**Background**
Drivers of 1/5-scale radio-controlled buggies and trucks need a strong steering servo, because small servos stall against heavy front wheels. The product is a large digital servo. It turns a splined shaft to the angle commanded by the receiver and holds it there. Horn and mounting screws are sold separately.

**Goals**
- 30 kg cm (2.94 N m) stalled at 6 V, for seconds: 12 kg at a 25 mm horn. 1 N m held for long.
- 245° per second unloaded at 6 V.
- Commanded travel of 90° each way; hitting the end of travel must do no damage.
- Free play at the shaft of at most 1.5°.
- At most 21 W drawn at 6 V; supply from 4.8 to 7.4 V.
- No drive when the command pulses stop.

**Constraints**
- Mounting: a tray with M4 screws on 68.5 x 17.5 mm. The body may hang at most 42 mm below the tray's face.
- Overall at most 85 x 32 x 66 mm without the lead, and at most 170 g.
- Horn: 18-tooth spline, 7.9 mm across, held by an M3 screw.
- Lead at least 250 mm long, with a three-way JR plug for 0.64 mm square pins at 2.54 mm pitch. Pulses of 1 to 2 ms at 50 Hz.
- Mud, dust, splashing water and vibration: IP54.
- 20,000 a year. This is a cheap product, and cost matters more than refinement.
- The maker builds hobby servos at hand benches with simple presses. Tools for the larger parts must open straight, without side slides.

**Design reasoning**

## What a 25 mm horn does to the shaft

At stall the horn pushes sideways with 2.94 / 0.025 = 118 N. I put that force at the shaft's very tip, the worst place for the bearings. Stall lasts seconds; 1 N m has to be held for long, so that case sets the motor's heat.

The tray fixes the length. An M4 head 7 mm across, on holes 68.5 apart, reaches in to 30.75 mm from the middle, so the body is 60 long. The ears span 76. Their slots are 3 wide, which an M4 shank can't slip through.

## Motor below, gears above

A lying motor would need a crown or bevel gear. An upright one needs only spur gears, so a brushed can motor of 24.4 x 25 stands under a deck at one end. With pocket and walls it makes the body 29 wide. A brushless motor would last longer, but its controller costs too much here.

At a ratio of 245, the wanted 245°/s takes 10,000 rpm at the motor. A winding for just that speed would leave nothing for grease and seal drag, so this one is wound for 11,500 rpm. It gives 26.5 mN m at 5.3 A. The board limits it to 3.9 A, which leaves 26.5 x 3.9 / 5.3 = 19.5 mN m.

## 245:1 in a room 24.6 wide

Three meshes would be cheaper than four. With 32:12 at the output, the other two would need about 9.6:1 each. Even a 10-tooth pinion of module 0.3 then wants a wheel about 29 across, which doesn't fit. So there are four meshes: 72:12, 54:12, 34:10 and 32:12.

Gears 1 and 3 turn separately on one centre pin. Gear 2 has to sit 13.2 from that pin, almost over the motor shaft. Moving its pin sideways past the motor pinion would take about 5 mm, but its 22.1 mm wheel leaves only 1.2 mm to the wall. Its pin therefore stands on a hood over the motor pinion, and its wheel is a cup that reaches down round the hood.

## Teeth and pins at stall

At just under 0.9 per mesh, efficiency is about 64%, and the output gives 19.5 mN m x 245 x 0.64 = 3.06 N m. Tooth force over face width and module compares the meshes:

- Motor to gear 1: 19.5 mN m / 1.8 mm = 10.8 N, 24 N/mm²
- Gear 1 to gear 2: 0.42 N m / 10.8 mm = 39 N, 49 N/mm²
- Gear 2 to gear 3: 1.28 N m / 10.2 mm = 125 N, 60 N/mm²
- Gear 3 to output: 2.94 N m / 11.2 mm = 262 N, 62 N/mm²

Root stress is three to four times these figures. Brass serves in the first mesh (at most 96 MPa; soft C360 yields at 124); the others are case-hardened steel.

Gear 3 loads the centre pin with both its tooth forces, 387 N in all. That bends the 3 mm pin to about 415 MPa between its bushes (142 N at the lower bush x 7.75 mm), well within hardened bearing steel, which yields above 1,500 MPa. A thicker pin would eat into gear 1's pinion, which has only 0.55 mm between bore and tooth root.

## Carrying the output

Plain bushes are cheaper than ball bearings. At stall, though, two 8 mm bushes, loaded with 365 and 204 N when horn and tooth push against each other, would lose about 569 N x 0.12 x 4 mm = 0.27 N m, more than the 0.12 N m in hand. Two ball bearings carry the shaft.

The lower one, 8 x 16 x 4, sits inside the output gear on a hollow post of the deck, so it adds no height. The upper one, 8 x 14 x 3.5, sits in the cover's boss. Their middles are 10.25 apart. The horn's 118 N and the tooth's 279 N (262 / cos 20°) load them with up to 365 N and 262 N, against static ratings of 590 and 385 N.

The nylon post sees 365 N x 7.6 mm at the deck, about 35 MPa before its three ribs are counted. Two dowels beside the last mesh line up cover and deck, so the screws only clamp.

## Knowing the angle and ending the travel

A 220° potentiometer under the deck reads the shaft through the hollow post. Its slit shaft has one flat, so it fits one way only. The socket measures 2.92 where the shaft measures 3.00, which closes the prongs and removes play.

A 4 mm lug on the output gear meets stops in the top cover at ±95°, past the commanded 90° and before the sensor's own ends at ±110°. The faces share about 14 mm² at a radius of 9.2, or 23 MPa at stall. The controller brakes before the ends.

## Shells, gears and their tools

The three shells are injection moulded in PA6-GF30; 20,000 a year spreads the cost of the tools. A machined aluminium middle would shed heat better but costs too much. All features draw vertically. The hood's side window is formed where the mould's two halves shut on each other, so the hood's inside leans 3° there.

The output gear and gears 2 and 3 are metal injection moulded, because a hob has no run-out where a pinion ends against a larger wheel, and would cut into the output gear's stop lug. Gear 1 avoids this: a hobbed brass wheel is pressed onto a hobbed steel pinion. The motor pinion is hobbed brass.

## Mud, current and the lead

Moulded nitrile loops seal both seams, squeezed from 1.3 to 1.0 mm. Solid contact of the shells sets that squeeze, not the screw torque. Two short screws at mid-length keep the bottom cover's long sides down. O-rings seal the shaft and six screw heads, and a grommet grips the lead.

The board lies under the motor and is soldered to its tags. It chops the motor's current at 3.9 A and folds it back to 1.4 A after 2 s or when hot. At 1.4 A the shaft still holds 26.5 x 1.4 / 5.3 x 245 x 0.64 = 1.10 N m, and the winding (6 V / 5.3 A = 1.13 ohm) makes 2.2 W of heat. Once the motor turns, 3.9 A could draw up to 3.9 x 6 = 23.4 W, so the controller also holds the draw from the supply to 3.4 A. All four switches open when the pulses stop.

## Building and opening it

1. Press bushes, short pin and lower bearing into the middle case.
2. Slide gear 1 sideways under the hood, then press in the centre pin and dowels. Gear 1 is now captive, and the case may be turned over.
3. Fit sensor and motor from below.
4. Drop in gear 2, the output gear and then gear 3, whose wheel overhangs the output's.
5. Slide on the top cover with its bearing and seals.
6. Solder lead and sensor wires to the board beside the case, seat grommet and board, and solder the motor's tags.
7. Close the base with six screws, then latch the lead's contacts into the plug, which would not pass through the grommet.

For service, the gears are reached by taking out the four long screws. A new motor means unsoldering the board.

## Check against the brief

- **Stall torque:** 3.06 N m calculated for 2.94. The margin rests on an estimated efficiency and leaves out seal drag; to be tested, and the 3.9 A limit raised if it falls short.
- **12 kg at the horn:** the bearings keep factors of 1.6 and 1.5, and the nylon post sees about 35 MPa. Conditioned PA6-GF30 breaks near 110 MPa at 23 °C; the post's strength and creep at the motor's heat must be worked out. The push itself needs the full stall torque, so it is to be tested with it.
- **1 N m for long:** 1.10 N m at the folded-back current, with the same estimated efficiency; torque and temperature to be tested.
- **Speed:** 11,500 rpm / 245 gives 282°/s without drag. At 245°/s the motor has 26.5 x (1 - 245 / 282) = 3.5 mN m left for grease and seal. That is 3.5 mN m x 245 x 0.64 = 0.55 N m at the shaft, where the seal alone would have to rub with 137 N to use it up. The drag isn't measured yet; to be tested.
- **Travel:** met, ±90° with stops at ±95°. A hit at full speed isn't shown to be harmless: the 86 MPa estimated on the stops is 3.7 times stall, which also means about 1,550 MPa in the centre pin and, with the stop's own push, 1,150 and 770 N on the lower and upper bearings, rated at 590 and 385. Braking must be proven to prevent it, or the stops need buffers.
- **Free play:** the teeth give 0.54°; pins and bearings add to it; to be tested.
- **Power:** 3.4 A x 6 V = 20.4 W, but a current limit 3% high would use up the margin, so it must be held closer or set lower; to be tested.
- **Supply range:** the electronics are chosen for 4.8 to 7.4 V; to be tested at both ends.
- **No pulses, no drive:** provided by the controller; to be tested, as is its response to pulses of 1 to 2 ms at 50 Hz.
- **Tray:** met; the body hangs 38 mm below its face, of 42 allowed.
- **Size:** met, 76 x 29 x 60 mm within 85 x 32 x 66.
- **Mass:** about 150 g estimated; to be weighed.
- **Horn, plug and lead:** met: 18 teeth, 7.9 mm across, M3; JR plug; the lead is about 300 mm long, for at least 250.
- **IP54:** to be tested, and mud and vibration separately.
- **Straight-opening tools:** met for all three shells.
- **Hand benches:** met; the steps above need only presses and hand tools.
- **Cost:** not costed; pieces, tools and labour must be priced before release.

Three weak spots stay open. There is no clutch, so a crash load goes straight into the teeth; the buyer must say how hard the wheels kick, or whether a servo saver takes it. There is no brake, so the shaft goes limp without a signal; I have to ask whether that is safe in the car. The nylon case holds the motor's heat, so long holding depends on the current limit; the winding's temperature at 1.4 A must be worked out.

design.py (build123d, millimetres) builds the pieces and their assembly, and ends with product, the parts list, where each made piece names the folder of its shop programs. Its other words: bodies: what moves as one, the first standing still; joins: how the copies of a body hold; joints: a tree, each at 0 in the pose drawn; stops: copies that meet at the end of a range; couples: gears, screws, belts and cables; cables: drawn only; order: each copy with the way it comes from, and how far; show: about six seconds of the product at work; yearly: how many are made in a year; spec: the ratings, loads, sizes and flows of such a product; drives: what moves each axis; tools: tool points with their payload; tolerances: datums, sizes and fits that matter, by piece. Part 1 of 2:

FILE: design.py
"""Giant-size digital RC servo, 30 kg cm: a three-piece case, four spur meshes, a brushed motor and a potentiometer."""
from collections import namedtuple
from math import acos, copysign, cos, pi, radians, sin, tan

from build123d import *


# ---- Case, outside
LENGTH, WIDTH, CORNER = 60, 29, 2
DRAFT, EDGE, ROOT = 0.5, 0.35, 0.6  # ROOT: the radius of inside corners
BASE_Z, CASE_Z, SEAM_Z, RIM_Z = 2.4, 2.6, 33.5, 34  # bottom cover's flange; middle case, from rim to rim; top cover's rim
BASE_BEVEL, BASE_BEVEL_Z = 1.5, 1.1  # round the underside
EAR_SPAN, EAR_Z, EAR_T = 76, 38, 3.5
MOUNT_X, MOUNT_Y, MOUNT_D, MOUNT_SLOT = 68.5, 17.5, 4.6, 3  # giant-servo tray, M4 screws
RIB_W, RIB_H, RIB_END, RIB_TOE = 3, 1.7, 36, 37.5
STEP_X, STEP_Z, TOP_Z = -24.6, 45, 50
LEDGE, PANEL_H, PANEL_EDGE = 0.9, 0.4, 0.25
HUMP_X, HUMP_Y, HUMP_Z = (-24.1, 4.5), (-5.8, 12.9), 51.8
HUMP_RAMP, HUMP_NOSE = 4.8, 1.1
LABEL_X, LABEL_W, LABEL_DEPTH = (-15, -2.2), 15, 0.15
DIMPLE_X, DIMPLE_D, DIMPLE_DEPTH = -4.7, 2.8, 0.45
BOSS_D, BOSS_EDGE_Z, BOSS_FLAT_D, BOSS_Z = 17, 53.7, 13.6, 54.1

# ---- Gear train, 245 : 1: module, pinion teeth, wheel teeth, face width, height of the wheel's underside, backlash
Mesh = namedtuple("Mesh", "module pinion wheel face z backlash")
MESH_1 = Mesh(0.3, 12, 72, 1.5, 33.2, 0.08)
MESH_2 = Mesh(0.4, 12, 54, 2, 35.3, 0.07)
MESH_3 = Mesh(0.6, 10, 34, 3.5, 44.5, 0.06)
MESH_4 = Mesh(0.7, 12, 32, 6, 37.8, 0.07)
PRESSURE_ANGLE, SHIFT, PINION_THIN = 20, 0.4, 0.05  # pinions +SHIFT and PINION_THIN modules thin; wheels -SHIFT, with the rest of the backlash
OUTPUT_X = 16.8
CENTRE_X = OUTPUT_X - MESH_4.module * (MESH_4.pinion + MESH_4.wheel) / 2
HOOD_X = CENTRE_X - MESH_2.module * (MESH_2.pinion + MESH_2.wheel) / 2
MOTOR_X = CENTRE_X - MESH_1.module * (MESH_1.pinion + MESH_1.wheel) / 2
PRESS, PIN_PRESS, SEAT_PRESS = 0.04, 0.02, 0.02  # teeth or a knurl in brass or nylon; a pin in its bush; a bearing or dowel in its nylon seat
RING_PLAY, END_PLAY, LEAD_IN = 0.005, 0.1, 0.3  # RING_PLAY: bearings and cover bushes slide on by hand

# Gear 1 is a brass wheel on a pinion whose teeth, turned down to a seat, bite like a knurl; gears 2 and 3 are one piece each
PINION_1_L, PINION_1_SEAT, BORE_LEAD_IN = 4.6, 5, 0.2
CUP_D, CUP_BORE, CUP_HUB_D, CUP_HUB_Z, CUP_ROOF_Z, CUP_TOP_Z = 12.8, 9.6, 5, 39.3, 39.7, 41.7
PINION_3_Z, GEARS_TOP_Z = MESH_1.z + PINION_1_L + END_PLAY, MESH_3.z + MESH_3.face
MOTOR_PINION_Z, MOTOR_PINION_H = 32.2, 2.8
PIN_D, PIN_BORE, CENTRE_PIN_L, MOTOR_PIN_L = 3, 3.02, 19.8, 13.8  # DIN 5402 needle rollers
BUSH_D, BUSH_L, BUSH_PROUD, PIN_RELIEF = 4.4, 2.3, 0.3, 0.5  # PIN_RELIEF: room over the pins in the top cover
DECK_BUSH_BORE, COVER_BUSH_BORE = PIN_D - PIN_PRESS, PIN_D + RING_PLAY
CENTRE_BUSH_Z = MESH_1.z - END_PLAY - BUSH_L
HOOD_BUSH_Z = CUP_HUB_Z - 2 * END_PLAY - BUSH_L
COVER_BUSH_Z = GEARS_TOP_Z + END_PLAY

# ---- Output
TIP_Z, SPLINE_Z, SPLINE_D, SPLINE_TEETH, SPLINE_DEPTH = 60, 53.1, 7.9, 18, 0.5  # horn spline, 18 teeth
HORN_THREAD, HORN_THREAD_L, HORN_HOLE_L, HORN_SINK_D = 3, 7, 9.5, 3.9  # M3 horn screw
# Open ball bearings, in the gears' grease: outside, width, and the diameters to which a shoulder may touch each ring
Bearing = namedtuple("Bearing", "d w inner outer")
BEARING_BORE = 8
LOWER = Bearing(16, 4, 10, 14.4)  # 618/8: static rating 590 N, for 365 N at stall on a horn of 25
UPPER = Bearing(14, 3.5, 9.6, 12.6)  # MR148: static rating 385 N, for 262 N
SHOULDER_D, SHOULDER_Z, UPPER_BEARING_Z = 9.2, 48.1, 48.3
SHAFT_HOLE, SEAL_POCKET_D, SEAL_POCKET_H, SHAFT_CORD = 8.2, 9.65, 1.25, 1  # O-ring 7.8 x 1, stretched onto the shaft
TRAVEL, OVERTRAVEL = 90, 5  # each way: as commanded, and on from there to the hard stop
LUG_W, LUG_R, LUG_Z = 4, 11.3, 47.9
STOP_R, STOP_T, STOP_Z = 7.1, 2.6, 44.4  # the stop's inner end: where it stands and how thick it is; its underside

# ---- Case, inside
ROOM_L, ROOM_W, ROOM_R = 56.3, 25.3, 1.3  # middle case, at its lower rim
LIP_L, LIP_W, LIP_T = 56, 25, 1.2  # bottom cover's lip
HOUSE_L, HOUSE_W = 55.6, 24.6  # room in the top cover
REBATE, RIM_LAND = 0.95, 0.25  # room for the base seal; the edge outside the top seal
FLOOR_Z, DECK_UNDER_Z, DECK_Z = 1.5, 30, 32.2
SPIGOT_T, SPIGOT_PLAY, WALL = 0.8, 0.15, 1.8
GEAR_ROOM_D, SPIGOT_GAP = 23.9, 10.4
POCKET_Z, POCKET_WALL, WEB_D = 20, 1.3, 4  # WEB_D joins the motor's pocket to the base screws' posts
HOOD_D, HOOD_NOSE_D, HOOD_ROOF_Z, HOOD_WINDOW, PILOT_D = 9, 6.6, 35.6, 1.4, 6.44  # PILOT_D takes the motor's boss
SHUT_OFF = 3  # draft in the hood's window, where the mould's halves shut on each other
FENCE_R, FENCE_T, FENCE_H, FENCE_FROM, FENCE_ARC = 11.15, 1.2, 2.4, 225, 30
POST_D, POST_BORE, POST_TOP_Z, POST_RIB_L, POST_RIB_H, POST_RIB_T = 9.8, 4.3, 41.6, 11, 4.8, 2
DOWEL_X, DOWEL_Y, DOWEL_D, DOWEL_L, DOWEL_PLAY, DOWEL_BOSS_R = 8.6, 11.1, 2, 8, 0.02, 2.1  # ISO 2338
SCREW_INSET = 3.85
SCREW_X, SCREW_Y = LENGTH / 2 - SCREW_INSET, WIDTH / 2 - SCREW_INSET
SCREW_D, SCREW_L, SCREW_HEAD_D, SCREW_HEAD_H, SCREW_SEAT_Z = 2.2, 40, 4.6, 1.3, 1.4
SCREW_CLEAR, SCREW_PILOT, SCREW_CORD = 2.6, 1.9, 0.6
BASE_SCREW_X, BASE_SCREW_L, BASE_POST_R, BASE_PILOT_Z = CENTRE_X, 8, 2.7, 12
SQUEEZED = 0.77  # a seal's fitted thickness over its free one
SEAL_H, TOP_SEAL_W, BASE_SEAL_W = 1.3, 1, 0.8
REBATE_Z, GROOVE_Z = BASE_Z + SQUEEZED * SEAL_H, SEAM_Z + SQUEEZED * SEAL_H
SPIGOT_L, SPIGOT_W = HOUSE_L + 2 * SPIGOT_T, HOUSE_W + 2 * SPIGOT_T
CEILING_Z = TOP_Z + PANEL_H - WALL
BASE_TAPER = (SEAM_Z - CASE_Z) * tan(radians(DRAFT))

# ---- Motor, sensor and board
MOTOR_D, MOTOR_L, MOTOR_SHAFT, MOTOR_BOSS_D, MOTOR_HOLES, MOTOR_TAGS = 24.4, 25, 2, 6.4, 17, 18
MOTOR_SCREW, MOTOR_SCREW_L, MOTOR_CAP_D, MOTOR_CAP_H, MOTOR_KEY_X, MOTOR_KEY_D = 2.5, 5, 23.2, 1, -7, 2.5
TAG_W, TAG_T, TAG_L = 1.8, 0.4, 2.4
POT_W, POT_H, POT_EAR_Z, POT_EAR_T, POT_HOLES, POT_LUG_PITCH, POT_LUG_X = 13, 7.5, 25, 1.2, 18.6, 2.5, -4.5
POT_Z, POT_COLLAR_D, POT_SHAFT, POT_FLAT, POT_SLIT, POT_FLAT_Z, POT_TIP_Z = 29.7, 6, 4, 3, 0.6, 41, 46
PRONG_PINCH, SOCKET_PLAY, SOCKET_DRAFT, SOCKET_TOLERANCE = 0.04, 0.05, 1.5, 0.05  # the output's socket closes each prong of the slit shaft, and is clear along the slit
POT_SCREW, POT_SCREW_L, POT_KEY_X, POT_KEY_D, POT_KEY_H = 2.2, 6.5, 5.2, 1.5, 1.4
BOARD_Z, BOARD_T, BOARD_PLAY, BOARD_X, BOARD_W, BOARD_NOTCH = 3.6, 0.8, 0.1, (-27.6, 26.5), 24.6, 3.3
LEDGE_X = (MOTOR_X - 7.5, DOWEL_X)
TAG_HOLE, LEAD_HOLE, SENSOR_HOLE = 2.2, 1.1, 0.8
LEAD_PAD_X, SENSOR_PAD_X, SENSOR_PAD_Y, PAD_PITCH = 19.5, 15.5, 7.5, 2.4
NOTCH_W, NOTCH_Z, GROMMET_LIP, GROMMET_SQUEEZE, GROMMET_NOSE_X = 7, 9.2, 1, 0.3, 33
GROMMET_HOLE, GROMMET_SLIT = 1.3, 0.4  # tight on the cores and on the webs between them

# ---- Lead and plug
WIRE_D, SENSOR_WIRE_D, SENSOR_LOOP_X, LEAD_Z = 1.5, 0.9, (4, 24), 6.8
# The lead lies in five turns: the middle (x, y) and the radius of each; then its way up to the plug
COIL = [(38.2, -4.8, 7.8), (39.6, -9.5, 8.5), (42, -19, 8.4), (43.6, -23.6, 8.2), (46.3, -29.2, 7.1)]
COIL_SLEW, COIL_PITCH, COIL_RUN_OUT, RISE_AT = 30, 2.4, 4, (58.6, -24.5, 5.2)
PLUG = Location((65.3, -21.7, 15.7), (6, 4, -57))
PLUG_W, PLUG_T, PLUG_L, PLUG_PITCH, PLUG_HEEL_W, PLUG_HEEL_L = 7.9, 2.6, 14, 2.54, 8.3, 5  # JR servo plug, 0.64 square pins
SOCKET, LATCH_Z, CONTACT_Z = 1.7, 8, 1.5

SCREWS = [(sx * SCREW_X, sy * SCREW_Y) for sx in (-1, 1) for sy in (-1, 1)]
BASE_SCREWS = [(BASE_SCREW_X, s * SCREW_Y) for s in (-1, 1)]
DOWELS = [(DOWEL_X, s * DOWEL_Y) for s in (-1, 1)]
MOTOR_SCREWS = [(MOTOR_X, s * MOTOR_HOLES / 2) for s in (-1, 1)]
POT_SCREWS = [(OUTPUT_X, s * POT_HOLES / 2) for s in (-1, 1)]
TAG_PADS = [(MOTOR_X, s * MOTOR_TAGS / 2) for s in (1, -1)]
LEAD_PADS = [(LEAD_PAD_X, k * PAD_PITCH) for k in (-1, 0, 1)]  # ground, supply, pulse
SENSOR_PADS = [(SENSOR_PAD_X, SENSOR_PAD_Y + k * PAD_PITCH) for k in (-1, 0, 1)]  # ground, wiper, 3.3 V
FROM_BASE = (Align.CENTER, Align.CENTER, Align.MIN)


def up(z):
    """A sketch plane that extrudes upward from z."""
    return Plane.XY.offset(z)


def down(z):
    """A sketch plane that extrudes downward from z."""
    return Plane((0, 0, z), x_dir=(1, 0, 0), z_dir=(0, 0, -1))


def middle(span):
    return (span[0] + span[1]) / 2


def post_outline(radius, reach, turn=0):
    """The screw posts at one end of the case: round about the screws, and square where they reach into the walls."""
    with BuildSketch() as posts:
        with Locations((SCREW_X - radius, SCREW_Y - radius)):
            Rectangle(radius + reach, radius + reach, align=Align.MIN)
        fillet(posts.vertices().sort_by_distance((0, 0, 0))[0], radius)
        mirror(about=Plane.XZ)
    return posts.sketch.rotate(Axis.Z, turn)


def wall_bosses(x, y, radius, reach):
    """A boss on each side wall, at x and y: round toward the room, and square where it reaches into the wall."""
    with BuildSketch() as bosses:
        with BuildLine():
            ThreePointArc((x - radius, y), (x, y - radius), (x + radius, y))
            Polyline((x + radius, y), (x + radius, y + reach), (x - radius, y + reach), (x - radius, y))
        make_face()
        mirror(about=Plane.XZ)
    return bosses.sketch


def stop_outline():
    # Each end stop meets the lug with its whole face, and is buttressed by the side wall and the dowel's boss
    half, wall = LUG_W / 2 - (CEILING_Z - MESH_4.z) * tan(radians(DRAFT)), HOUSE_W / 2 + 0.5
    beside_lug = lambda r, back: Vector(OUTPUT_X, 0) + Vector(r, half + back).rotate(Axis.Z, TRAVEL + OVERTRAVEL)
    with BuildSketch() as stops:
        Polygon(beside_lug(STOP_R, STOP_T), beside_lug(STOP_R, 0), beside_lug(wall + 0.2, 0), (DOWEL_X, wall), (DOWEL_X, DOWEL_Y - 1.5), align=None)
        mirror(about=Plane.XZ)
    return stops.sketch


def panel(z, x0, x1):
    """A raised panel with a rounded edge, inside the ledge of a face at height z."""
    with BuildPart() as raised:
        with BuildSketch(up(z)), Locations((middle((x0, x1)), 0)):
            RectangleRounded(x1 - x0 - 2 * LEDGE, WIDTH - 2 * LEDGE, CORNER - LEDGE)
        extrude(amount=PANEL_H, taper=10)
        fillet(raised.edges().group_by(Axis.Z)[-1], PANEL_EDGE)
    return raised.part


def hollow(plane, at, length, width, corner, depth, root=ROOT, draft=DRAFT):
    """The room of a drafted pocket with a rounded floor."""
    with BuildPart() as room:
        with BuildSketch(plane), Locations(at):
            RectangleRounded(length, width, corner)
        extrude(amount=depth, taper=draft)
        fillet(room.edges().group_by(Axis(plane.origin, plane.z_dir))[-1], root)
    return room.part


def half_section(points):
    """A section through the z axis, from (radius, z) points, to revolve."""
    with BuildSketch(Plane.XZ) as section:
        with BuildLine():
            Polyline(points, close=True)
        make_face()
    return section.sketch


def seat(d, mouth, floor, lead=LEAD_IN):
    """The room of a round seat on the z axis, with a lead-in at its mouth."""
    inward = lead if floor > mouth else -lead
    with BuildPart() as room:
        revolve(half_section([(0, mouth), (d / 2 + lead * 0.6, mouth), (d / 2, mouth + inward), (d / 2, floor), (0, floor)]), Axis.Z)
    return room.part


Teeth = namedtuple("Teeth", "module count shift thin")


def pinion_teeth(mesh):
    return Teeth(mesh.module, mesh.pinion, SHIFT, PINION_THIN * mesh.module)


def wheel_teeth(mesh):
    return Teeth(mesh.module, mesh.wheel, -SHIFT, mesh.backlash - PINION_THIN * mesh.module)


def tip_d(teeth):
    return teeth.module * (teeth.count + 2 + 2 * teeth.shift)


def meshed(count):
    """The turn that puts a gap of a gear on -x, to meet its mate's first tooth."""
    return 180 / count if count % 2 == 0 else 0


def gear_outline(teeth):
    """Involute teeth, the first one on +x."""
    module, count, shift, thin = teeth
    alpha, pitch = radians(PRESSURE_ANGLE), module * count / 2
    base, tip = pitch * cos(alpha), tip_d(teeth) / 2
    root = tip - 2.25 * module
    involute = lambda r: tan(acos(base / r)) - acos(base / r) if r > base else 0
    half = lambda r: (pi / 2 + 2 * shift * tan(alpha) - thin / module) / count + involute(pitch) - involute(r)
    point = lambda r, angle: (r * cos(angle), r * sin(angle))
    radii = [root + (tip - root) * k / 6 for k in range(7)]
    with BuildSketch() as outline:
        with BuildLine():
            for k in range(count):
                at, gap = 2 * pi * k / count, 2 * pi * (k + 0.5) / count
                Spline([point(r, at - half(r)) for r in radii])
                ThreePointArc(point(tip, at - half(tip)), point(tip, at), point(tip, at + half(tip)))
                Spline([point(r, at + half(r)) for r in reversed(radii)])
                ThreePointArc(point(root, at + half(root)), point(root, gap), point(root, 2 * gap - at - half(root)))
        make_face()
    return outline.sketch


# ======== Case

def make_top_cover():
    panel_z, lean = TOP_Z + PANEL_H, tan(radians(DRAFT))
    house_l, house_x = LENGTH / 2 - STEP_X, (LENGTH / 2 + STEP_X) / 2
    hump_l, hump_w = HUMP_X[1] - HUMP_X[0], HUMP_Y[1] - HUMP_Y[0]
    with BuildPart() as hump:
        with BuildSketch(up(TOP_Z)), Locations((middle(HUMP_X), middle(HUMP_Y))):
            RectangleRounded(hump_l + 0.6, hump_w + 0.1, 0.8)
        with BuildSketch(up(HUMP_Z)), Locations((middle(HUMP_X) - HUMP_NOSE / 2, middle(HUMP_Y))):
            RectangleRounded(hump_l - HUMP_NOSE, hump_w - 0.3, 0.8)
        loft(ruled=True)
        fillet(hump.edges().group_by(Axis.Z)[-1], EDGE)
        # the ramp runs down through the panel's edge to the ledge
        add(panel(TOP_Z, STEP_X, LENGTH / 2))
        with BuildSketch(Plane.XZ.offset(-middle(HUMP_Y))), Locations((HUMP_X[0], TOP_Z)):
            Polygon((0, 0), (2 * HUMP_RAMP, 2 * (HUMP_Z - TOP_Z)), (-1, 2 * (HUMP_Z - TOP_Z)), (-1, 0), align=None)
        extrude(amount=hump_w / 2 + 0.1, both=True, mode=Mode.SUBTRACT)
    with BuildPart() as cover:
        # ears, step and gear house rise from the parting line under the ears
        with BuildSketch(up(EAR_Z)):
            RectangleRounded(EAR_SPAN, WIDTH, CORNER)
        extrude(amount=EAR_T, taper=DRAFT)
        fillet(cover.edges().group_by(Axis.Z)[-1], EDGE)
        with BuildSketch(up(EAR_Z)), Locations((-LENGTH / 4, 0)):
            RectangleRounded(LENGTH / 2, WIDTH, CORNER)
        extrude(amount=STEP_Z - EAR_Z, taper=DRAFT)
        fillet(cover.edges().group_by(Axis.Z)[-1], EDGE)
        with BuildSketch(up(EAR_Z)), Locations((house_x, 0)):
            RectangleRounded(house_l, WIDTH, CORNER)
        extrude(amount=TOP_Z - EAR_Z, taper=DRAFT)
        fillet(cover.edges().group_by(Axis.Z)[-1], EDGE)
        with BuildSketch(down(EAR_Z)):
            RectangleRounded(LENGTH, WIDTH, CORNER)
        extrude(amount=EAR_Z - RIM_Z, taper=DRAFT)
        # raised panels, hump, label recess and dimple
        add(panel(STEP_Z, -LENGTH / 2, -LENGTH / 4))
        add(hump.part)
        with BuildSketch(up(HUMP_Z)), Locations((middle(LABEL_X), middle(HUMP_Y))):
            RectangleRounded(LABEL_X[1] - LABEL_X[0], LABEL_W, 0.5)
        extrude(amount=-LABEL_DEPTH, mode=Mode.SUBTRACT)
        ball = (DIMPLE_D ** 2 / 4 + DIMPLE_DEPTH ** 2) / (2 * DIMPLE_DEPTH)
        with Locations((DIMPLE_X, 0, HUMP_Z - LABEL_DEPTH - DIMPLE_DEPTH + ball)):
            Sphere(ball, rotation=(90, 0, 0), mode=Mode.SUBTRACT)
        # bearing boss, with a raised disc round the shaft
        axis = Axis((OUTPUT_X, 0, 0), (0, 0, 1))
        with BuildSketch(Plane.XZ.shift_origin((OUTPUT_X, 0, 0))) as boss:
            Polygon((0, panel_z), (BOSS_D / 2, panel_z), (BOSS_D / 2 - 0.1, BOSS_EDGE_Z), (BOSS_FLAT_D / 2, BOSS_EDGE_Z),
                    (BOSS_FLAT_D / 2 - 0.1, BOSS_Z), (0, BOSS_Z), align=None)
            fillet([boss.vertices().sort_by(Axis.X)[k] for k in (-2, -4)], EDGE)
        revolve(axis=axis)
        # ear ribs and slotted mounting holes
        with BuildSketch(Plane.XZ):
            Polygon((-RIB_TOE, EAR_Z + EAR_T), (RIB_TOE, EAR_Z + EAR_T), (RIB_END, EAR_Z + EAR_T + RIB_H),
                    (-RIB_END, EAR_Z + EAR_T + RIB_H), align=None)
        extrude(amount=RIB_W / 2, both=True)
        with BuildSketch(down(EAR_Z + EAR_T)), GridLocations(MOUNT_X, MOUNT_Y, 2, 2):
            Circle(MOUNT_D / 2)
        extrude(amount=EAR_T, taper=DRAFT, mode=Mode.SUBTRACT)
        with BuildSketch(down(EAR_Z + EAR_T)), GridLocations(EAR_SPAN, MOUNT_Y, 2, 2):
            Rectangle(EAR_SPAN - MOUNT_X, MOUNT_SLOT)
        extrude(amount=EAR_T, taper=DRAFT, mode=Mode.SUBTRACT)
        # the seal's groove, and the spigot, which enters the middle case and stands on its deck
        with BuildSketch(up(RIM_Z)):
            RectangleRounded(LENGTH - 2 * RIM_LAND - 0.1, WIDTH - 2 * RIM_LAND - 0.1, CORNER - RIM_LAND)
        extrude(amount=GROOVE_Z - RIM_Z, taper=20, mode=Mode.SUBTRACT)
        with BuildSketch(down(GROOVE_Z)):
            RectangleRounded(SPIGOT_L, SPIGOT_W, 1)
        extrude(amount=GROOVE_Z - DECK_Z)
        chamfer(cover.edges().group_by(Axis.Z)[0], LEAD_IN)
        # gear room, under step, house and hump
        low_z = STEP_Z + PANEL_H - WALL
        room_x = (STEP_X + WALL, HOUSE_L / 2)
        add(hollow(up(DECK_Z), (-HOUSE_L / 4, 0), HOUSE_L / 2, HOUSE_W, 1, low_z - DECK_Z), mode=Mode.SUBTRACT)
        add(hollow(up(DECK_Z), (middle(room_x), 0), room_x[1] - room_x[0], HOUSE_W, 1, CEILING_Z - DECK_Z), mode=Mode.SUBTRACT)
        add(hollow(up(CEILING_Z), (middle(HUMP_X) + 1.3, middle(HUMP_Y)), hump_l - HUMP_RAMP - WALL, hump_w - 2 * WALL, 1,
                   HUMP_Z - WALL - CEILING_Z, draft=5), mode=Mode.SUBTRACT)
        # screw posts and dowel bosses
        for turn, top in ((0, CEILING_Z), (180, low_z)):
            with BuildSketch(down(top)):
                add(post_outline(2.6, 2.2, turn))
            extrude(amount=top - DECK_Z, taper=DRAFT)
        with BuildSketch(down(CEILING_Z)):
            add(wall_bosses(DOWEL_X, DOWEL_Y, DOWEL_BOSS_R, 1.6))
        extrude(amount=CEILING_Z - DECK_Z, taper=DRAFT)
        # the end wall is thinned round the output wheel and its lug, and the spigot stops short of it
        with BuildSketch(up(DECK_Z)), Locations((OUTPUT_X, 0)):
            Circle(GEAR_ROOM_D / 2)
        extrude(amount=CEILING_Z - DECK_Z, taper=DRAFT, mode=Mode.SUBTRACT)
        with Locations((HOUSE_L / 2, 0, DECK_Z)):
            Box(2 * SPIGOT_T + 0.2, SPIGOT_GAP, GROOVE_Z - DECK_Z, align=FROM_BASE, mode=Mode.SUBTRACT)
        # end stops, bush bosses and the bearing's collar
        with BuildSketch(down(CEILING_Z)):
            add(stop_outline())
        extrude(amount=CEILING_Z - STOP_Z, taper=DRAFT)
        with BuildSketch(down(HUMP_Z - WALL)), Locations((CENTRE_X, 0), (HOOD_X, 0)):
            Circle(BUSH_D / 2 + 1.4)
        extrude(amount=HUMP_Z - WALL - COVER_BUSH_Z - BUSH_PROUD, taper=2)
        with BuildSketch(down(CEILING_Z)), Locations((OUTPUT_X, 0)):
            Circle(UPPER.d / 2 + 1.4)
        extrude(amount=CEILING_Z - UPPER_BEARING_Z)
        # seats of bearing, shaft seal and bushes
        seal_z = UPPER_BEARING_Z + UPPER.w
        with Locations((OUTPUT_X, 0, 0)):
            add(seat(UPPER.d - SEAT_PRESS, UPPER_BEARING_Z, seal_z), mode=Mode.SUBTRACT)
            add(seat(SEAL_POCKET_D, seal_z, seal_z + SEAL_POCKET_H, lead=0.5), mode=Mode.SUBTRACT)
            Cylinder(SHAFT_HOLE / 2, BOSS_Z, align=FROM_BASE, mode=Mode.SUBTRACT)
        with Locations((CENTRE_X, 0), (HOOD_X, 0)):
            add(seat(BUSH_D, COVER_BUSH_Z + BUSH_PROUD, COVER_BUSH_Z + BUSH_L), mode=Mode.SUBTRACT)
            add(seat(PIN_D + 0.2, COVER_BUSH_Z + BUSH_L, COVER_BUSH_Z + BUSH_L + PIN_RELIEF), mode=Mode.SUBTRACT)
        # pilot holes of the case screws and seats of the dowels, cored up to the roof
        for x, y in [*SCREWS, *DOWELS]:
            depth = (CEILING_Z if x > 0 else low_z) - DECK_Z
            with Locations((x, y, DECK_Z)):
                Cone(SCREW_PILOT / 2, SCREW_PILOT / 2 - depth * lean, depth, align=FROM_BASE, mode=Mode.SUBTRACT)
        with Locations([(x, y, DECK_Z) for x, y in SCREWS]):
            Cone(SCREW_CLEAR / 2, SCREW_PILOT / 2 - 0.1, 0.6, align=FROM_BASE, mode=Mode.SUBTRACT)
        with Locations(DOWELS):
            add(seat(DOWEL_D + DOWEL_PLAY, DECK_Z, DECK_Z + DOWEL_L / 2 + 0.4), mode=Mode.SUBTRACT)
    return cover.part


def make_middle_case():
    lean, board_top = tan(radians(DRAFT)), BOARD_Z + BOARD_T + BOARD_PLAY
    with BuildPart() as case:
        with BuildSketch(down(SEAM_Z)):
            RectangleRounded(LENGTH, WIDTH, CORNER)
        extrude(amount=SEAM_Z - CASE_Z, taper=DRAFT)
        # room for motor and board, rebate for the base seal, recess for the top cover
        add(hollow(up(CASE_Z), (0, 0), ROOM_L, ROOM_W, ROOM_R, DECK_UNDER_Z - CASE_Z), mode=Mode.SUBTRACT)
        add(hollow(up(CASE_Z), (0, 0), ROOM_L + 2 * REBATE, ROOM_W + 2 * REBATE, ROOM_R + REBATE, REBATE_Z - CASE_Z, root=0.2), mode=Mode.SUBTRACT)
        add(hollow(down(SEAM_Z), (0, 0), SPIGOT_L + 2 * SPIGOT_PLAY, SPIGOT_W + 2 * SPIGOT_PLAY, 1, SEAM_Z - DECK_Z, root=LEAD_IN), mode=Mode.SUBTRACT)
        # screw posts, dowel bosses, board ledges, motor pocket and sensor bosses hang from the deck
        with BuildSketch(down(DECK_UNDER_Z)):
            add([post_outline(2.9, 2.6, turn) for turn in (0, 180)])
            add(wall_bosses(BASE_SCREW_X, SCREW_Y, BASE_POST_R, 2.6))
        extrude(amount=DECK_UNDER_Z - BOARD_Z, taper=DRAFT)
        with BuildSketch(down(DECK_UNDER_Z)):
            add(wall_bosses(DOWEL_X, DOWEL_Y, DOWEL_BOSS_R, 2))
        extrude(amount=DOWEL_L / 2 - (DECK_Z - DECK_UNDER_Z) + 1.2, taper=DRAFT)
        with BuildSketch(down(DECK_UNDER_Z)), Locations([(x, s * (ROOM_W / 2 - 0.4)) for x in LEDGE_X for s in (-1, 1)]):
            Rectangle(1.4, 2.4)
        extrude(amount=DECK_UNDER_Z - board_top, taper=DRAFT)
        with BuildSketch(down(DECK_UNDER_Z)), Locations((MOTOR_X, 0)):
            Circle(MOTOR_D / 2 + 0.2 + POCKET_WALL)
        extrude(amount=DECK_UNDER_Z - POCKET_Z, taper=1)
        with BuildSketch(down(DECK_UNDER_Z)), Locations((MOTOR_X, 0)):
            Rectangle(2 * (MOTOR_X - LEDGE_X[0]), ROOM_W + 1)
        extrude(amount=DECK_UNDER_Z - POCKET_Z, taper=DRAFT)
        with BuildSketch(down(DECK_UNDER_Z)), Locations([(x - 0.8 * BASE_POST_R, y - copysign(0.65 * BASE_POST_R, y)) for x, y in BASE_SCREWS]):
            Circle(WEB_D / 2)
        extrude(amount=DECK_UNDER_Z - POCKET_Z, taper=DRAFT)
        with BuildSketch(up(POCKET_Z)), Locations((MOTOR_X, 0)):
            Circle(MOTOR_D / 2 + 0.22)
        extrude(amount=DECK_UNDER_Z - POCKET_Z, taper=1, mode=Mode.SUBTRACT)
        with BuildSketch(down(DECK_UNDER_Z)), Locations((OUTPUT_X, 0)), GridLocations(0, POT_HOLES + 2.4, 1, 2):
            SlotCenterToCenter(2.4, 4.4, rotation=90)
        extrude(amount=DECK_UNDER_Z - POT_EAR_Z, taper=DRAFT)
        # a peg clocks the motor, and a hole the sensor, so that neither goes in half a turn wrong
        with BuildSketch(down(DECK_UNDER_Z)), Locations((MOTOR_X + MOTOR_KEY_X, 0)):
            Circle(MOTOR_KEY_D / 2 - 0.1)
        extrude(amount=1.5, taper=8)
        with Locations((OUTPUT_X + POT_KEY_X, 0)):
            add(seat(POT_KEY_D + 0.1, DECK_UNDER_Z, DECK_UNDER_Z + POT_KEY_H), mode=Mode.SUBTRACT)
        # the hood over the motor pinion carries gear 2's pin; the motor's pilot, a full ring in the deck, opens it toward gear 1
        hood_z = HOOD_BUSH_Z + BUSH_L - BUSH_PROUD
        with BuildSketch(up(DECK_Z)), Locations((HOOD_X, 0)):
            Circle(HOOD_D / 2)
            with Locations((MOTOR_X + HOOD_WINDOW - HOOD_X, 0)):
                Rectangle(HOOD_D, HOOD_D, align=(Align.MIN, Align.CENTER), mode=Mode.SUBTRACT)
        extrude(amount=hood_z - DECK_Z, taper=1)
        with BuildSketch(up(HOOD_ROOF_Z)), Locations((HOOD_X, 0)):
            Circle(HOOD_NOSE_D / 2)
        extrude(amount=hood_z - HOOD_ROOF_Z, taper=1)
        add(hood_core(), mode=Mode.SUBTRACT)
        with Locations((HOOD_X, 0)):
            add(seat(BUSH_D, hood_z, HOOD_BUSH_Z), mode=Mode.SUBTRACT)
        # gear 1 slides in against a fence, which leaves its bore under the centre pin's lead-in
        with BuildSketch(Plane((CENTRE_X, 0, DECK_Z), x_dir=(1, 0, 0), z_dir=(0, -1, 0)).rotated((0, 0, FENCE_FROM))):
            Polygon((FENCE_R, 0), (FENCE_R + FENCE_T, 0), (FENCE_R + FENCE_T - 0.1, FENCE_H), (FENCE_R + 0.05, FENCE_H), align=None)
        revolve(axis=Axis((CENTRE_X, 0, 0), (0, 0, 1)), revolution_arc=FENCE_ARC)
        # boss of the centre pin
        centre_z = CENTRE_BUSH_Z + BUSH_L - BUSH_PROUD
        with Locations((CENTRE_X, 0, DECK_Z)):
            Cone(BUSH_D / 2 + 2, BUSH_D / 2 + 1.7, centre_z - DECK_Z, align=FROM_BASE)
        with Locations((CENTRE_X, 0)):
            add(seat(BUSH_D, centre_z, CENTRE_BUSH_Z), mode=Mode.SUBTRACT)
        # hollow post for the lower bearing, flat beside gear 1 and ribbed against the tooth load
        with BuildSketch(up(DECK_Z)), Locations((OUTPUT_X, 0)):
            Circle(POST_D / 2)
            with Locations((-BEARING_BORE / 2 - 0.2, 0)):
                Rectangle(2, POST_D, align=(Align.MAX, Align.CENTER), mode=Mode.SUBTRACT)
        extrude(amount=MESH_4.z - DECK_Z, taper=1)
        with Locations((OUTPUT_X, 0, MESH_4.z)):
            Cylinder((BEARING_BORE + SEAT_PRESS) / 2, POST_TOP_Z - MESH_4.z, align=FROM_BASE)
        chamfer(case.edges().group_by(Axis.Z)[-1], LEAD_IN)
        for turn in (-90, 0, 90):
            with BuildSketch(Plane((OUTPUT_X, 0, DECK_Z), x_dir=(cos(radians(turn)), sin(radians(turn)), 0),
                                   z_dir=(sin(radians(turn)), -cos(radians(turn)), 0))):
                Polygon((3, 0), (POST_RIB_L, 0), (POST_RIB_L, 1.2), (4.2, POST_RIB_H), (3, POST_RIB_H), align=None)
            extrude(amount=POST_RIB_T / 2, both=True)
        with Locations((OUTPUT_X, 0, DECK_UNDER_Z)):
            Cone(POST_BORE / 2 + (POST_TOP_Z - DECK_UNDER_Z) * lean, POST_BORE / 2, POST_TOP_Z - DECK_UNDER_Z, align=FROM_BASE, mode=Mode.SUBTRACT)
            Cone(POT_COLLAR_D / 2 + 0.15, POT_COLLAR_D / 2 + 0.03, DECK_Z - DECK_UNDER_Z, align=FROM_BASE, mode=Mode.SUBTRACT)
        # dowel seats, screw holes and the grommet's notch; the base screws' posts are cored from the deck
        with Locations(DOWELS):
            add(seat(DOWEL_D - SEAT_PRESS, DECK_Z, DECK_Z - DOWEL_L / 2), mode=Mode.SUBTRACT)
        with Locations([(x, y, BOARD_Z) for x, y in BASE_SCREWS]):
            Cone(SCREW_PILOT / 2, SCREW_PILOT / 2 - (BASE_PILOT_Z - BOARD_Z) * lean, BASE_PILOT_Z - BOARD_Z, align=FROM_BASE, mode=Mode.SUBTRACT)
            Cone(SCREW_CLEAR / 2, SCREW_PILOT / 2 - 0.1, 0.6, align=FROM_BASE, mode=Mode.SUBTRACT)
        with Locations([(x, y, BASE_PILOT_Z) for x, y in BASE_SCREWS]):
            Cone(SCREW_CLEAR / 2, SCREW_CLEAR / 2 + (DECK_Z - BASE_PILOT_Z) * lean, DECK_Z - BASE_PILOT_Z, align=FROM_BASE, mode=Mode.SUBTRACT)
        with Locations([(x, y, BOARD_Z) for x, y in SCREWS]):
            Cone(SCREW_CLEAR / 2 + (DECK_Z - BOARD_Z) * lean, SCREW_CLEAR / 2, DECK_Z - BOARD_Z, align=FROM_BASE, mode=Mode.SUBTRACT)
        with Locations([(x, y, DECK_UNDER_Z) for x, y in MOTOR_SCREWS]):
            Cylinder(MOTOR_SCREW / 2 + 0.1, DECK_Z - DECK_UNDER_Z, align=FROM_BASE, mode=Mode.SUBTRACT)
        with Locations([(x, y, POT_EAR_Z) for x, y in POT_SCREWS]):
            Cone(0.9, 0.84, 6, align=FROM_BASE, mode=Mode.SUBTRACT)
        with BuildSketch(up(CASE_Z)), Locations((LENGTH / 2, 0)):
            Rectangle(6, NOTCH_W)
        extrude(amount=NOTCH_Z - CASE_Z, taper=DRAFT, mode=Mode.SUBTRACT)
    return case.part


def hood_core():
    # The room under the hood: the motor's pilot with its lead-in, and a steeper draft from the deck up to the roof
    pilot, deck, height = PILOT_D / 2, DECK_Z - DECK_UNDER_Z, HOOD_ROOF_Z - DECK_Z
    neck = pilot - deck * tan(radians(DRAFT))
    with BuildPart() as room, Locations((MOTOR_X, 0, DECK_UNDER_Z)):
        Cone(pilot, neck, deck, align=FROM_BASE)
        Cone(pilot + LEAD_IN, pilot - 0.1, LEAD_IN + 0.1, align=FROM_BASE)
        with Locations((0, 0, deck)):
            Cone(neck, neck - height * tan(radians(SHUT_OFF)), height, align=FROM_BASE)
    return room.part


def make_bottom_cover():
    with BuildPart() as cover:
        with BuildSketch(down(BASE_Z)):
            RectangleRounded(LENGTH - 2 * BASE_TAPER, WIDTH - 2 * BASE_TAPER, CORNER - BASE_TAPER)
        extrude(amount=BASE_Z, taper=DRAFT)
        underside = cover.faces().sort_by(Axis.Z)[0]
        chamfer(underside.edges(), BASE_BEVEL, BASE_BEVEL_Z, reference=underside)
        # the lip enters the case, holds the seal and carries the board under its ledges
        with BuildSketch(up(BASE_Z)):
            RectangleRounded(LIP_L, LIP_W, ROOM_R - 0.1)
        extrude(amount=BOARD_Z - BASE_Z)
        chamfer(cover.edges().group_by(Axis.Z)[-1], LEAD_IN)
        add(hollow(down(BOARD_Z), (0, 0), LIP_L - 2 * LIP_T, LIP_W - 2 * LIP_T, 1, BOARD_Z - FLOOR_Z), mode=Mode.SUBTRACT)
        with BuildSketch(up(FLOOR_Z)):
            add([post_outline(3.2, 1.5, turn) for turn in (0, 180)])
            add(wall_bosses(BASE_SCREW_X, SCREW_Y, 3.2, 1.5))
        extrude(amount=BOARD_Z - FLOOR_Z, taper=DRAFT)
        # counterbores, with pockets for the screws' rings; the middle pair keeps the long sides down on the seal
        with Locations([*SCREWS, *BASE_SCREWS]):
            Cylinder(SCREW_HEAD_D / 2 + 0.1, SCREW_SEAT_Z, align=FROM_BASE, mode=Mode.SUBTRACT)
            Cylinder(SCREW_D / 2 + SCREW_CORD + 0.1, SCREW_SEAT_Z + SQUEEZED * SCREW_CORD, align=FROM_BASE, mode=Mode.SUBTRACT)
            Cylinder(SCREW_D / 2 + 0.05, BOARD_Z, align=FROM_BASE, mode=Mode.SUBTRACT)
    return cover.part


def seal_loop(length, width, corner, across):
    """An upright oval cord, laid round a lip of that length, width and corner radius."""
    with BuildSketch() as track:
        RectangleRounded(length + across, width + across, corner + across / 2)
    with BuildPart() as seal:
        for edge in track.edges():
            with BuildSketch(Plane(edge @ 0, x_dir=(0, 0, 1), z_dir=edge % 0)):
                SlotOverall(SEAL_H, across)
            sweep(path=edge)
    return seal.part


def make_top_seal():
    return seal_loop(SPIGOT_L, SPIGOT_W, 1, TOP_SEAL_W)


def make_base_seal():
    # round the bottom cover's lip
    return seal_loop(LIP_L, LIP_W, ROOM_R - 0.1, BASE_SEAL_W)


def make_grommet():
    # Fills the notch in the end wall, with a flange on each side, and grips the three cores
    inside, outside = ROOM_L / 2 - 0.05, LENGTH / 2 - BASE_TAPER + 0.05
    top, width = NOTCH_Z + GROMMET_SQUEEZE, NOTCH_W + 2 * GROMMET_SQUEEZE
    with BuildPart() as grommet:
        with BuildSketch(Plane.XZ):
            Polygon((inside, REBATE_Z), (inside + REBATE, REBATE_Z), (inside + REBATE, BASE_Z - GROMMET_SQUEEZE),
                    (outside, BASE_Z - GROMMET_SQUEEZE), (outside, top), (inside, top), align=None)
        extrude(amount=width / 2, both=True)
        for x, z in ((inside - GROMMET_LIP / 2, BOARD_Z), (outside + GROMMET_LIP / 2, BASE_Z - GROMMET_SQUEEZE)):
            with Locations((x, 0, z)):
                Box(GROMMET_LIP, NOTCH_W + 2 * GROMMET_LIP, NOTCH_Z + GROMMET_LIP - z, align=FROM_BASE)
        with BuildSketch(Plane.YZ.offset(outside + GROMMET_LIP)), Locations((0, LEAD_Z)):
            RectangleRounded(NOTCH_W, 4.2, 1.5)
        extrude(amount=GROMMET_NOSE_X - outside - GROMMET_LIP, taper=5)
        with BuildSketch(Plane.YZ.offset(inside - GROMMET_LIP)), Locations((0, LEAD_Z)):
            with GridLocations(WIRE_D, 0, 3, 1):
                Circle(GROMMET_HOLE / 2)
            Rectangle(2 * WIRE_D, GROMMET_SLIT)
        extrude(amount=GROMMET_NOSE_X - inside + GROMMET_LIP, mode=Mode.SUBTRACT)
    return grommet.part


# ======== Gears; each stands on z = 0

def hobbed(blank, teeth):
    # A turned blank, from (radius, z) points, with teeth cut along its whole length
    tip = tip_d(teeth) / 2
    with BuildPart() as gear:
        extrude(gear_outline(teeth), max(z for r, z in blank))
        revolve(half_section([(r + 0.01 * (r == tip), z) for r, z in blank]), Axis.Z, mode=Mode.INTERSECT)
    return gear.part


def make_motor_pinion():
    teeth = pinion_teeth(MESH_1)
    tip, bore = tip_d(teeth) / 2, MOTOR_SHAFT / 2
    return hobbed([(bore + LEAD_IN, 0), (tip, 0), (tip, MOTOR_PINION_H), (bore, MOTOR_PINION_H), (bore, LEAD_IN)], teeth)


def make_wheel_1():
    teeth = wheel_teeth(MESH_1)
    tip, bore, face = tip_d(teeth) / 2, PINION_1_SEAT / 2, MESH_1.face
    return hobbed([(bore, 0), (tip, 0), (tip, face), (bore + LEAD_IN, face), (bore, face - LEAD_IN)], teeth)


def make_pinion_1():
    # The wheel goes on from below, and the pin enters from above
    teeth = pinion_teeth(MESH_2)
    tip, seat_r, bore, face, top = tip_d(teeth) / 2, (PINION_1_SEAT + PRESS) / 2, PIN_BORE / 2, MESH_1.face, PINION_1_L
    return hobbed([(bore, 0), (seat_r - 0.15, 0), (seat_r, LEAD_IN), (seat_r, face), (tip, face), (tip, top - 0.2), (tip - 0.2, top),
                   (bore + BORE_LEAD_IN, top), (bore, top - BORE_LEAD_IN)], teeth)


def make_gear_2(stock=0):
    """Wheel, a cup that reaches over the hood, and pinion. With stock: as moulded, with that much to take off bore and top face."""
    hub, roof, shoulder, top = (z - MESH_2.z for z in (CUP_HUB_Z, CUP_ROOF_Z, CUP_TOP_Z, GEARS_TOP_Z + stock))
    with BuildPart() as gear:
        Cone(CUP_D / 2, CUP_D / 2 - shoulder * tan(radians(DRAFT)), shoulder, align=FROM_BASE)
        fillet(gear.edges().group_by(Axis.Z)[-1], ROOT)
        extrude(gear_outline(wheel_teeth(MESH_2)), MESH_2.face)
        with BuildSketch(up(shoulder)):
            add(gear_outline(pinion_teeth(MESH_3)))
        extrude(amount=top - shoulder)
        revolve(half_section([(0, 0), (CUP_BORE / 2, 0), (CUP_BORE / 2 - 0.05, roof - LEAD_IN), (CUP_BORE / 2 - 0.05 - LEAD_IN, roof),
                              (CUP_HUB_D / 2 + roof - hub, roof), (CUP_HUB_D / 2, hub), (0, hub)]), Axis.Z, mode=Mode.SUBTRACT)
        add(seat(PIN_BORE - 2 * stock, hub, top, lead=LEAD_IN + stock / 0.6), mode=Mode.SUBTRACT)
    return gear.part


def make_gear_3(stock=0):
    """Pinion, and the wheel above it. With stock: as moulded, with that much to take off bore and top face."""
    pinion_l, wheel_l = MESH_3.z - PINION_3_Z, MESH_3.face + stock
    with BuildPart() as gear:
        with BuildSketch():
            add(gear_outline(pinion_teeth(MESH_4)), rotation=meshed(MESH_4.pinion))
        extrude(amount=pinion_l)
        with BuildSketch(up(pinion_l)):
            add(gear_outline(wheel_teeth(MESH_3)), rotation=meshed(MESH_3.wheel))
        extrude(amount=wheel_l)
        add(seat(PIN_BORE - 2 * stock, 0, pinion_l + wheel_l, lead=LEAD_IN + stock / 0.6), mode=Mode.SUBTRACT)
    return gear.part


def make_output_gear(stock=0):
    """With stock: as moulded, with that much to grind off the bearing seats, and the screw's hole cored."""
    shoulder, spline, tip = SHOULDER_Z - MESH_4.z, SPLINE_Z - MESH_4.z, TIP_Z - MESH_4.z
    crest, valley = SPLINE_D / 2, SPLINE_D / 2 - SPLINE_DEPTH
    polar = lambda r, k: (r * cos(2 * pi * k / SPLINE_TEETH), r * sin(2 * pi * k / SPLINE_TEETH))
    with BuildPart() as gear:
        # the spline's rounded teeth, drafted and rounded off at the tip
        with BuildSketch(up(spline)):
            with BuildLine():
                for k in range(SPLINE_TEETH):
                    ThreePointArc(polar(valley + 0.1, k - 0.36), polar(crest, k), polar(valley + 0.1, k + 0.36))
                    ThreePointArc(polar(valley + 0.1, k + 0.36), polar(valley, k + 0.5), polar(valley + 0.1, k + 0.64))
            make_face()
        extrude(amount=tip - spline, taper=DRAFT)
        with BuildSketch(Plane.XZ) as crown:
            Rectangle(crest + 0.05, tip, align=Align.MIN)
            fillet(crown.vertices().group_by(Axis.Y)[-1].sort_by(Axis.X)[-1], 0.9)
        revolve(axis=Axis.Z, mode=Mode.INTERSECT)
        # wheel, shoulder and journal, with a cone in the spline's valleys that leads seal and bearing on
        extrude(gear_outline(wheel_teeth(MESH_4)), MESH_4.face)
        journal = (BEARING_BORE - RING_PLAY) / 2 + stock
        revolve(half_section([(0, MESH_4.face), (SHOULDER_D / 2 + 0.5, MESH_4.face), (SHOULDER_D / 2 + 0.05, MESH_4.face + 0.45), (SHOULDER_D / 2, shoulder),
                              (journal, shoulder), (journal, spline), (valley - 0.1, spline + 1.2), (0, spline + 1.2)]), Axis.Z)
        # the stop lug stands on three teeth that never come into mesh
        with BuildSketch():
            Rectangle(LUG_R + 1, LUG_W, align=(Align.MIN, Align.CENTER))
            Circle(LUG_R, mode=Mode.INTERSECT)
        extrude(amount=LUG_Z - MESH_4.z, taper=DRAFT)
        with BuildSketch(up(MESH_4.face)):
            Rectangle(LUG_R - 1.3, LUG_W + 0.8, align=(Align.MIN, Align.CENTER))
        extrude(amount=0.5, taper=45)
        # seat of the lower bearing, and the socket for the sensor's shaft, with one flat and a lead-in
        mouth = LOWER.w + 0.3
        add(seat(LOWER.d + RING_PLAY - 2 * stock, 0, LOWER.w), mode=Mode.SUBTRACT)
        Cylinder(LOWER.outer / 2, mouth, align=FROM_BASE, mode=Mode.SUBTRACT)
        # the socket's round stands off toward the flat, so that it grips only the tips of the two prongs, without play
        flare = (POT_TIP_Z - LEAD_IN - MESH_4.z - mouth) * tan(radians(SOCKET_DRAFT))
        for wider, depth, taper in ((flare, POT_TIP_Z + 0.5 - MESH_4.z - mouth, SOCKET_DRAFT), (flare + LEAD_IN, 0.6, 30)):
            with BuildSketch(up(mouth)):
                with Locations((-SOCKET_PLAY - PRONG_PINCH, 0)):
                    Circle(POT_SHAFT / 2 + SOCKET_PLAY + wider)
                with Locations((POT_SHAFT / 2 - POT_FLAT + PRONG_PINCH - wider, 0)):
                    Rectangle(POT_SHAFT, 2 * POT_SHAFT, align=(Align.MAX, Align.CENTER), mode=Mode.SUBTRACT)
            extrude(amount=depth, taper=taper, mode=Mode.SUBTRACT)
        # horn screw's thread
        core, thread = (HORN_THREAD - 0.5) / 2, HORN_THREAD / 2
        if stock:
            with Locations((0, 0, tip - HORN_HOLE_L)):
                Cone(core - 0.3, core - 0.2, HORN_HOLE_L, align=FROM_BASE, mode=Mode.SUBTRACT)
        else:
            revolve(half_section([(0, tip), (HORN_SINK_D / 2, tip), (thread, tip - HORN_SINK_D / 2 + thread), (thread, tip - HORN_THREAD_L),
                                  (core, tip - HORN_THREAD_L), (core, tip - HORN_HOLE_L), (0, tip - HORN_HOLE_L - 0.6 * core)]), Axis.Z, mode=Mode.SUBTRACT)
    return gear.part


def bush(bore_d):
    # Its lead-in is at z = 0 and its thrust face on top
    # The knurl's crests stand 0.2 over this diameter and cut into the nylon
    r, bore = (BUSH_D + PRESS) / 2, bore_d / 2
    with BuildPart() as sleeve:
        revolve(half_section([(bore, 0), (r - 0.2, 0), (r, 0.2), (r, BUSH_L), (bore + BORE_LEAD_IN, BUSH_L), (bore, BUSH_L - BORE_LEAD_IN)]), Axis.Z)
    return sleeve.part


def make_bush():
    # In deck and hood: it grips its pin
    return bush(DECK_BUSH_BORE)


def make_cover_bush():
    # In the top cover: it slides onto its pin
    return bush(COVER_BUSH_BORE)


def make_board():
    # Notched round the screw posts, with a hole for the motor's rear bearing
    with BuildPart() as board:
        with BuildSketch() as outline:
            with Locations((middle(BOARD_X), 0)):
                Rectangle(BOARD_X[1] - BOARD_X[0], BOARD_W)
            with GridLocations(2 * (SCREW_X + BOARD_NOTCH), 2 * (SCREW_Y + BOARD_NOTCH), 2, 2):
                RectangleRounded(4 * BOARD_NOTCH, 4 * BOARD_NOTCH, 2.5, mode=Mode.SUBTRACT)
            add(wall_bosses(BASE_SCREW_X, SCREW_Y, BASE_POST_R + 0.3, BOARD_NOTCH), mode=Mode.SUBTRACT)
            for d, places in ((MOTOR_BOSS_D + 0.6, [(MOTOR_X, 0)]), (TAG_HOLE, TAG_PADS), (LEAD_HOLE, LEAD_PADS), (SENSOR_HOLE, SENSOR_PADS)):
                with Locations(places):
                    Circle(d / 2, mode=Mode.SUBTRACT)
        extrude(amount=BOARD_T)
    return board.part

# ======== Bought parts

def make_motor_can():
    # The mounting face is z = 0; it has two tapped holes, and a third that clocks it
    with BuildPart() as can:
        with Locations((0, 0, MOTOR_CAP_H - MOTOR_L)):
            Cylinder(MOTOR_D / 2, MOTOR_L - MOTOR_CAP_H, align=FROM_BASE)
        fillet(can.edges().group_by(Axis.Z)[-1], 1)
        with Locations((0, 0, -MOTOR_L)):
            Cylinder(MOTOR_CAP_D / 2, MOTOR_CAP_H, align=FROM_BASE)
        with Locations((0, 0, -MOTOR_L - 1.2)):
            Cylinder(MOTOR_BOSS_D / 2, MOTOR_L + 2.8, align=FROM_BASE)
        chamfer(can.edges().group_by(Axis.Z)[-1], LEAD_IN)
        with Locations((0, 0, -MOTOR_L + 2)):
            Cylinder(8.3, MOTOR_L - 5.5, align=FROM_BASE, mode=Mode.SUBTRACT)
        with Locations((0, 0, -MOTOR_L - 0.5)):
            Cylinder(MOTOR_SHAFT / 2 + 0.02, MOTOR_L + 3, align=FROM_BASE, mode=Mode.SUBTRACT)
        with Locations((0, 0, -3.5)), GridLocations(0, MOTOR_HOLES, 1, 2):
            Cylinder(MOTOR_SCREW / 2, 3.5, align=FROM_BASE, mode=Mode.SUBTRACT)
        with Locations((MOTOR_KEY_X, 0, -2)):
            Cylinder(MOTOR_KEY_D / 2, 2, align=FROM_BASE, mode=Mode.SUBTRACT)
        with Locations((0, 0, -MOTOR_L - TAG_L)), GridLocations(0, MOTOR_TAGS, 1, 2):
            Box(TAG_W, TAG_T, TAG_L, align=FROM_BASE)
        chamfer(can.edges().group_by(Axis.Z)[0].filter_by(Axis.Y), 0.5)
    return can.part


def make_motor_rotor():
    # Shaft with a knurled end, three-pole armature and commutator
    with BuildPart() as rotor:
        with Locations((0, 0, -MOTOR_L - 0.4)):
            Cylinder(MOTOR_SHAFT / 2, MOTOR_L + 0.4 + MOTOR_PINION_Z + MOTOR_PINION_H - DECK_UNDER_Z, align=FROM_BASE)
        with Locations((0, 0, MOTOR_PINION_Z - DECK_UNDER_Z)):
            Cylinder((MOTOR_SHAFT + PRESS) / 2, MOTOR_PINION_H, align=FROM_BASE)
        with Locations((0, 0, -MOTOR_L + 2.1)):
            Cylinder(2.2, MOTOR_L - 5.7, align=FROM_BASE)
        with BuildSketch(up(-18)):
            Circle(8)
            with PolarLocations(8, 3):
                Rectangle(8, 1.8, mode=Mode.SUBTRACT)
        extrude(amount=12.5)
    return rotor.part


def make_sensor():
    # The potentiometer's body, with two ears, a locating peg and three lugs; its upper face is z = 0
    ear_z = POT_EAR_Z - POT_Z
    with BuildPart() as body:
        with BuildSketch(down(0.0)):
            RectangleRounded(POT_W, POT_W, 1.5)
        extrude(amount=POT_H)
        with BuildSketch(down(ear_z)):
            SlotCenterToCenter(POT_HOLES, 4.4, rotation=90)
            with GridLocations(0, POT_HOLES, 1, 2):
                Circle(POT_SCREW / 2 + 0.1, mode=Mode.SUBTRACT)
        extrude(amount=POT_EAR_T)
        Cylinder(POT_COLLAR_D / 2, 2, align=FROM_BASE)
        with Locations((POT_KEY_X, 0)):
            Cylinder(POT_KEY_D / 2, POT_KEY_H, align=FROM_BASE)
        with Locations((0, 0, -POT_H + 1.5)):
            Cylinder(POT_SHAFT / 2 + 0.03, POT_H + 2, align=FROM_BASE, mode=Mode.SUBTRACT)
            Cylinder(5.2, 2, align=FROM_BASE, mode=Mode.SUBTRACT)
        with Locations((POT_LUG_X, 0, -POT_H - 2.5)), GridLocations(0, POT_LUG_PITCH, 1, 3):
            Box(0.4, 1.2, 2.5, align=FROM_BASE)
    return body.part


def make_sensor_shaft():
    # Wiper disc and shaft with one flat, slit so that it springs against its socket
    foot, flat, tip = -POT_H + 1.6, POT_FLAT_Z - POT_Z, POT_TIP_Z - POT_Z
    with BuildPart() as shaft:
        with Locations((0, 0, foot)):
            Cylinder(5, 1.8, align=FROM_BASE)
            Cylinder(POT_SHAFT / 2, tip - foot, align=FROM_BASE)
        with Locations((-POT_FLAT, 0, flat)):
            Box(POT_SHAFT, POT_SHAFT, tip - flat, align=FROM_BASE, mode=Mode.SUBTRACT)
        chamfer(shaft.edges().group_by(Axis.Z)[-1], LEAD_IN)
        with Locations(((POT_SHAFT - POT_FLAT) / 2, 0, flat)):
            Box(POT_SLIT, 2 * POT_SHAFT, tip - flat, align=FROM_BASE, mode=Mode.SUBTRACT)
    return shaft.part


def make_inner_ring(bearing):
    with BuildPart() as ring:
        Cylinder(bearing.inner / 2, bearing.w, align=FROM_BASE)
        Cylinder(BEARING_BORE / 2, bearing.w, align=FROM_BASE, mode=Mode.SUBTRACT)
    return ring.part


def make_outer_ring(bearing):
    # With its balls and cage
    a, b, c, w = bearing.inner / 2 + 0.02, bearing.outer / 2, bearing.d / 2, bearing.w
    with BuildPart() as ring:
        revolve(half_section([(a, 0.25), (b, 0.25), (b, 0), (c, 0), (c, w), (b, w), (b, w - 0.25), (a, w - 0.25)]), Axis.Z)
    return ring.part


def make_pin(d, length):
    with BuildPart() as pin:
        Cylinder(d / 2, length, align=FROM_BASE)
        chamfer(pin.edges().filter_by(GeomType.CIRCLE), d / 10)
    return pin.part


def make_o_ring(bore, cord):
    with BuildPart() as ring:
        Torus((bore + cord) / 2, cord / 2)
    return ring.part


def make_screw(d, length, head_d, head_h, point):
    """A pan-head screw with a cross recess; it bears on z = 0 and points down."""
    with BuildPart() as screw:
        Cylinder(head_d / 2, head_h, align=FROM_BASE)
        fillet(screw.edges().group_by(Axis.Z)[-1], head_h / 2)
        revolve(half_section([(0, 0), (d / 2, 0), (d / 2, point - length), (max(d / 2 - point / 2, 0.2), -length), (0, -length)]), Axis.Z)
        for arm in ((head_d / 2, 0.6), (0.6, head_d / 2)):
            with BuildSketch(down(head_h)):
                Rectangle(*arm)
            extrude(amount=head_h * 0.7, taper=8, mode=Mode.SUBTRACT)
    return screw.part


def make_plug():
    """The wires enter at z = 0, and the latches face -y."""
    with BuildPart() as plug:
        with BuildSketch() as nose:
            Rectangle(PLUG_W, PLUG_T)
            chamfer(nose.vertices().group_by(Axis.Y)[0], 0.45)
        extrude(amount=PLUG_L)
        chamfer(plug.edges().group_by(Axis.Z)[-1], 0.2)
        Box(PLUG_HEEL_W, PLUG_T, PLUG_HEEL_L, align=FROM_BASE)
        with GridLocations(PLUG_PITCH, 0, 3, 1):
            Box(SOCKET, SOCKET, PLUG_L - 0.8, align=FROM_BASE, mode=Mode.SUBTRACT)
        with BuildSketch(down(PLUG_L)), GridLocations(PLUG_PITCH, 0, 3, 1):
            Rectangle(1.5, 1.5)
        extrude(amount=0.8, taper=22, mode=Mode.SUBTRACT)
        # each latch is a tongue between two slits, below its window, with a barb behind the contact's box
        with BuildSketch(Plane.XZ.offset(SOCKET / 2)), Locations((0, LATCH_Z)), GridLocations(PLUG_PITCH, 0, 3, 1):
            Rectangle(SOCKET, 1.9, align=(Align.CENTER, Align.MIN))
            with GridLocations(SOCKET - 0.2, 0, 2, 1):
                Rectangle(0.2, 3.4, align=(Align.CENTER, Align.MAX))
        extrude(amount=PLUG_T, mode=Mode.SUBTRACT)
        for k in (-1, 0, 1):
            with BuildSketch(Plane.YZ.offset(k * PLUG_PITCH)):
                Polygon((-SOCKET / 2, LATCH_Z), (-SOCKET / 2, LATCH_Z - 1.5), (0.4 - SOCKET / 2, LATCH_Z - 0.2), (0.4 - SOCKET / 2, LATCH_Z), align=None)
            extrude(amount=SOCKET / 2 - 0.2, both=True)
    return plug.part


def make_contact():
    """Crimp barrel, web and socket box, in the plug's coordinates."""
    side, box_z = SOCKET - 0.04, LATCH_Z + 0.03
    with BuildPart() as contact:
        with Locations((0, 0, CONTACT_Z)):
            Box(side, side, PLUG_L - 0.83 - CONTACT_Z, align=FROM_BASE)
            Cylinder(WIRE_D / 2 + 0.01, 2, align=FROM_BASE, mode=Mode.SUBTRACT)
        with Locations((0, -0.5, CONTACT_Z + 4)):
            Box(SOCKET, SOCKET, box_z - CONTACT_Z - 4, align=FROM_BASE, mode=Mode.SUBTRACT)
        with Locations((0, 0, box_z)):
            Box(0.64, 0.64, PLUG_L, align=FROM_BASE, mode=Mode.SUBTRACT)
    return contact.part
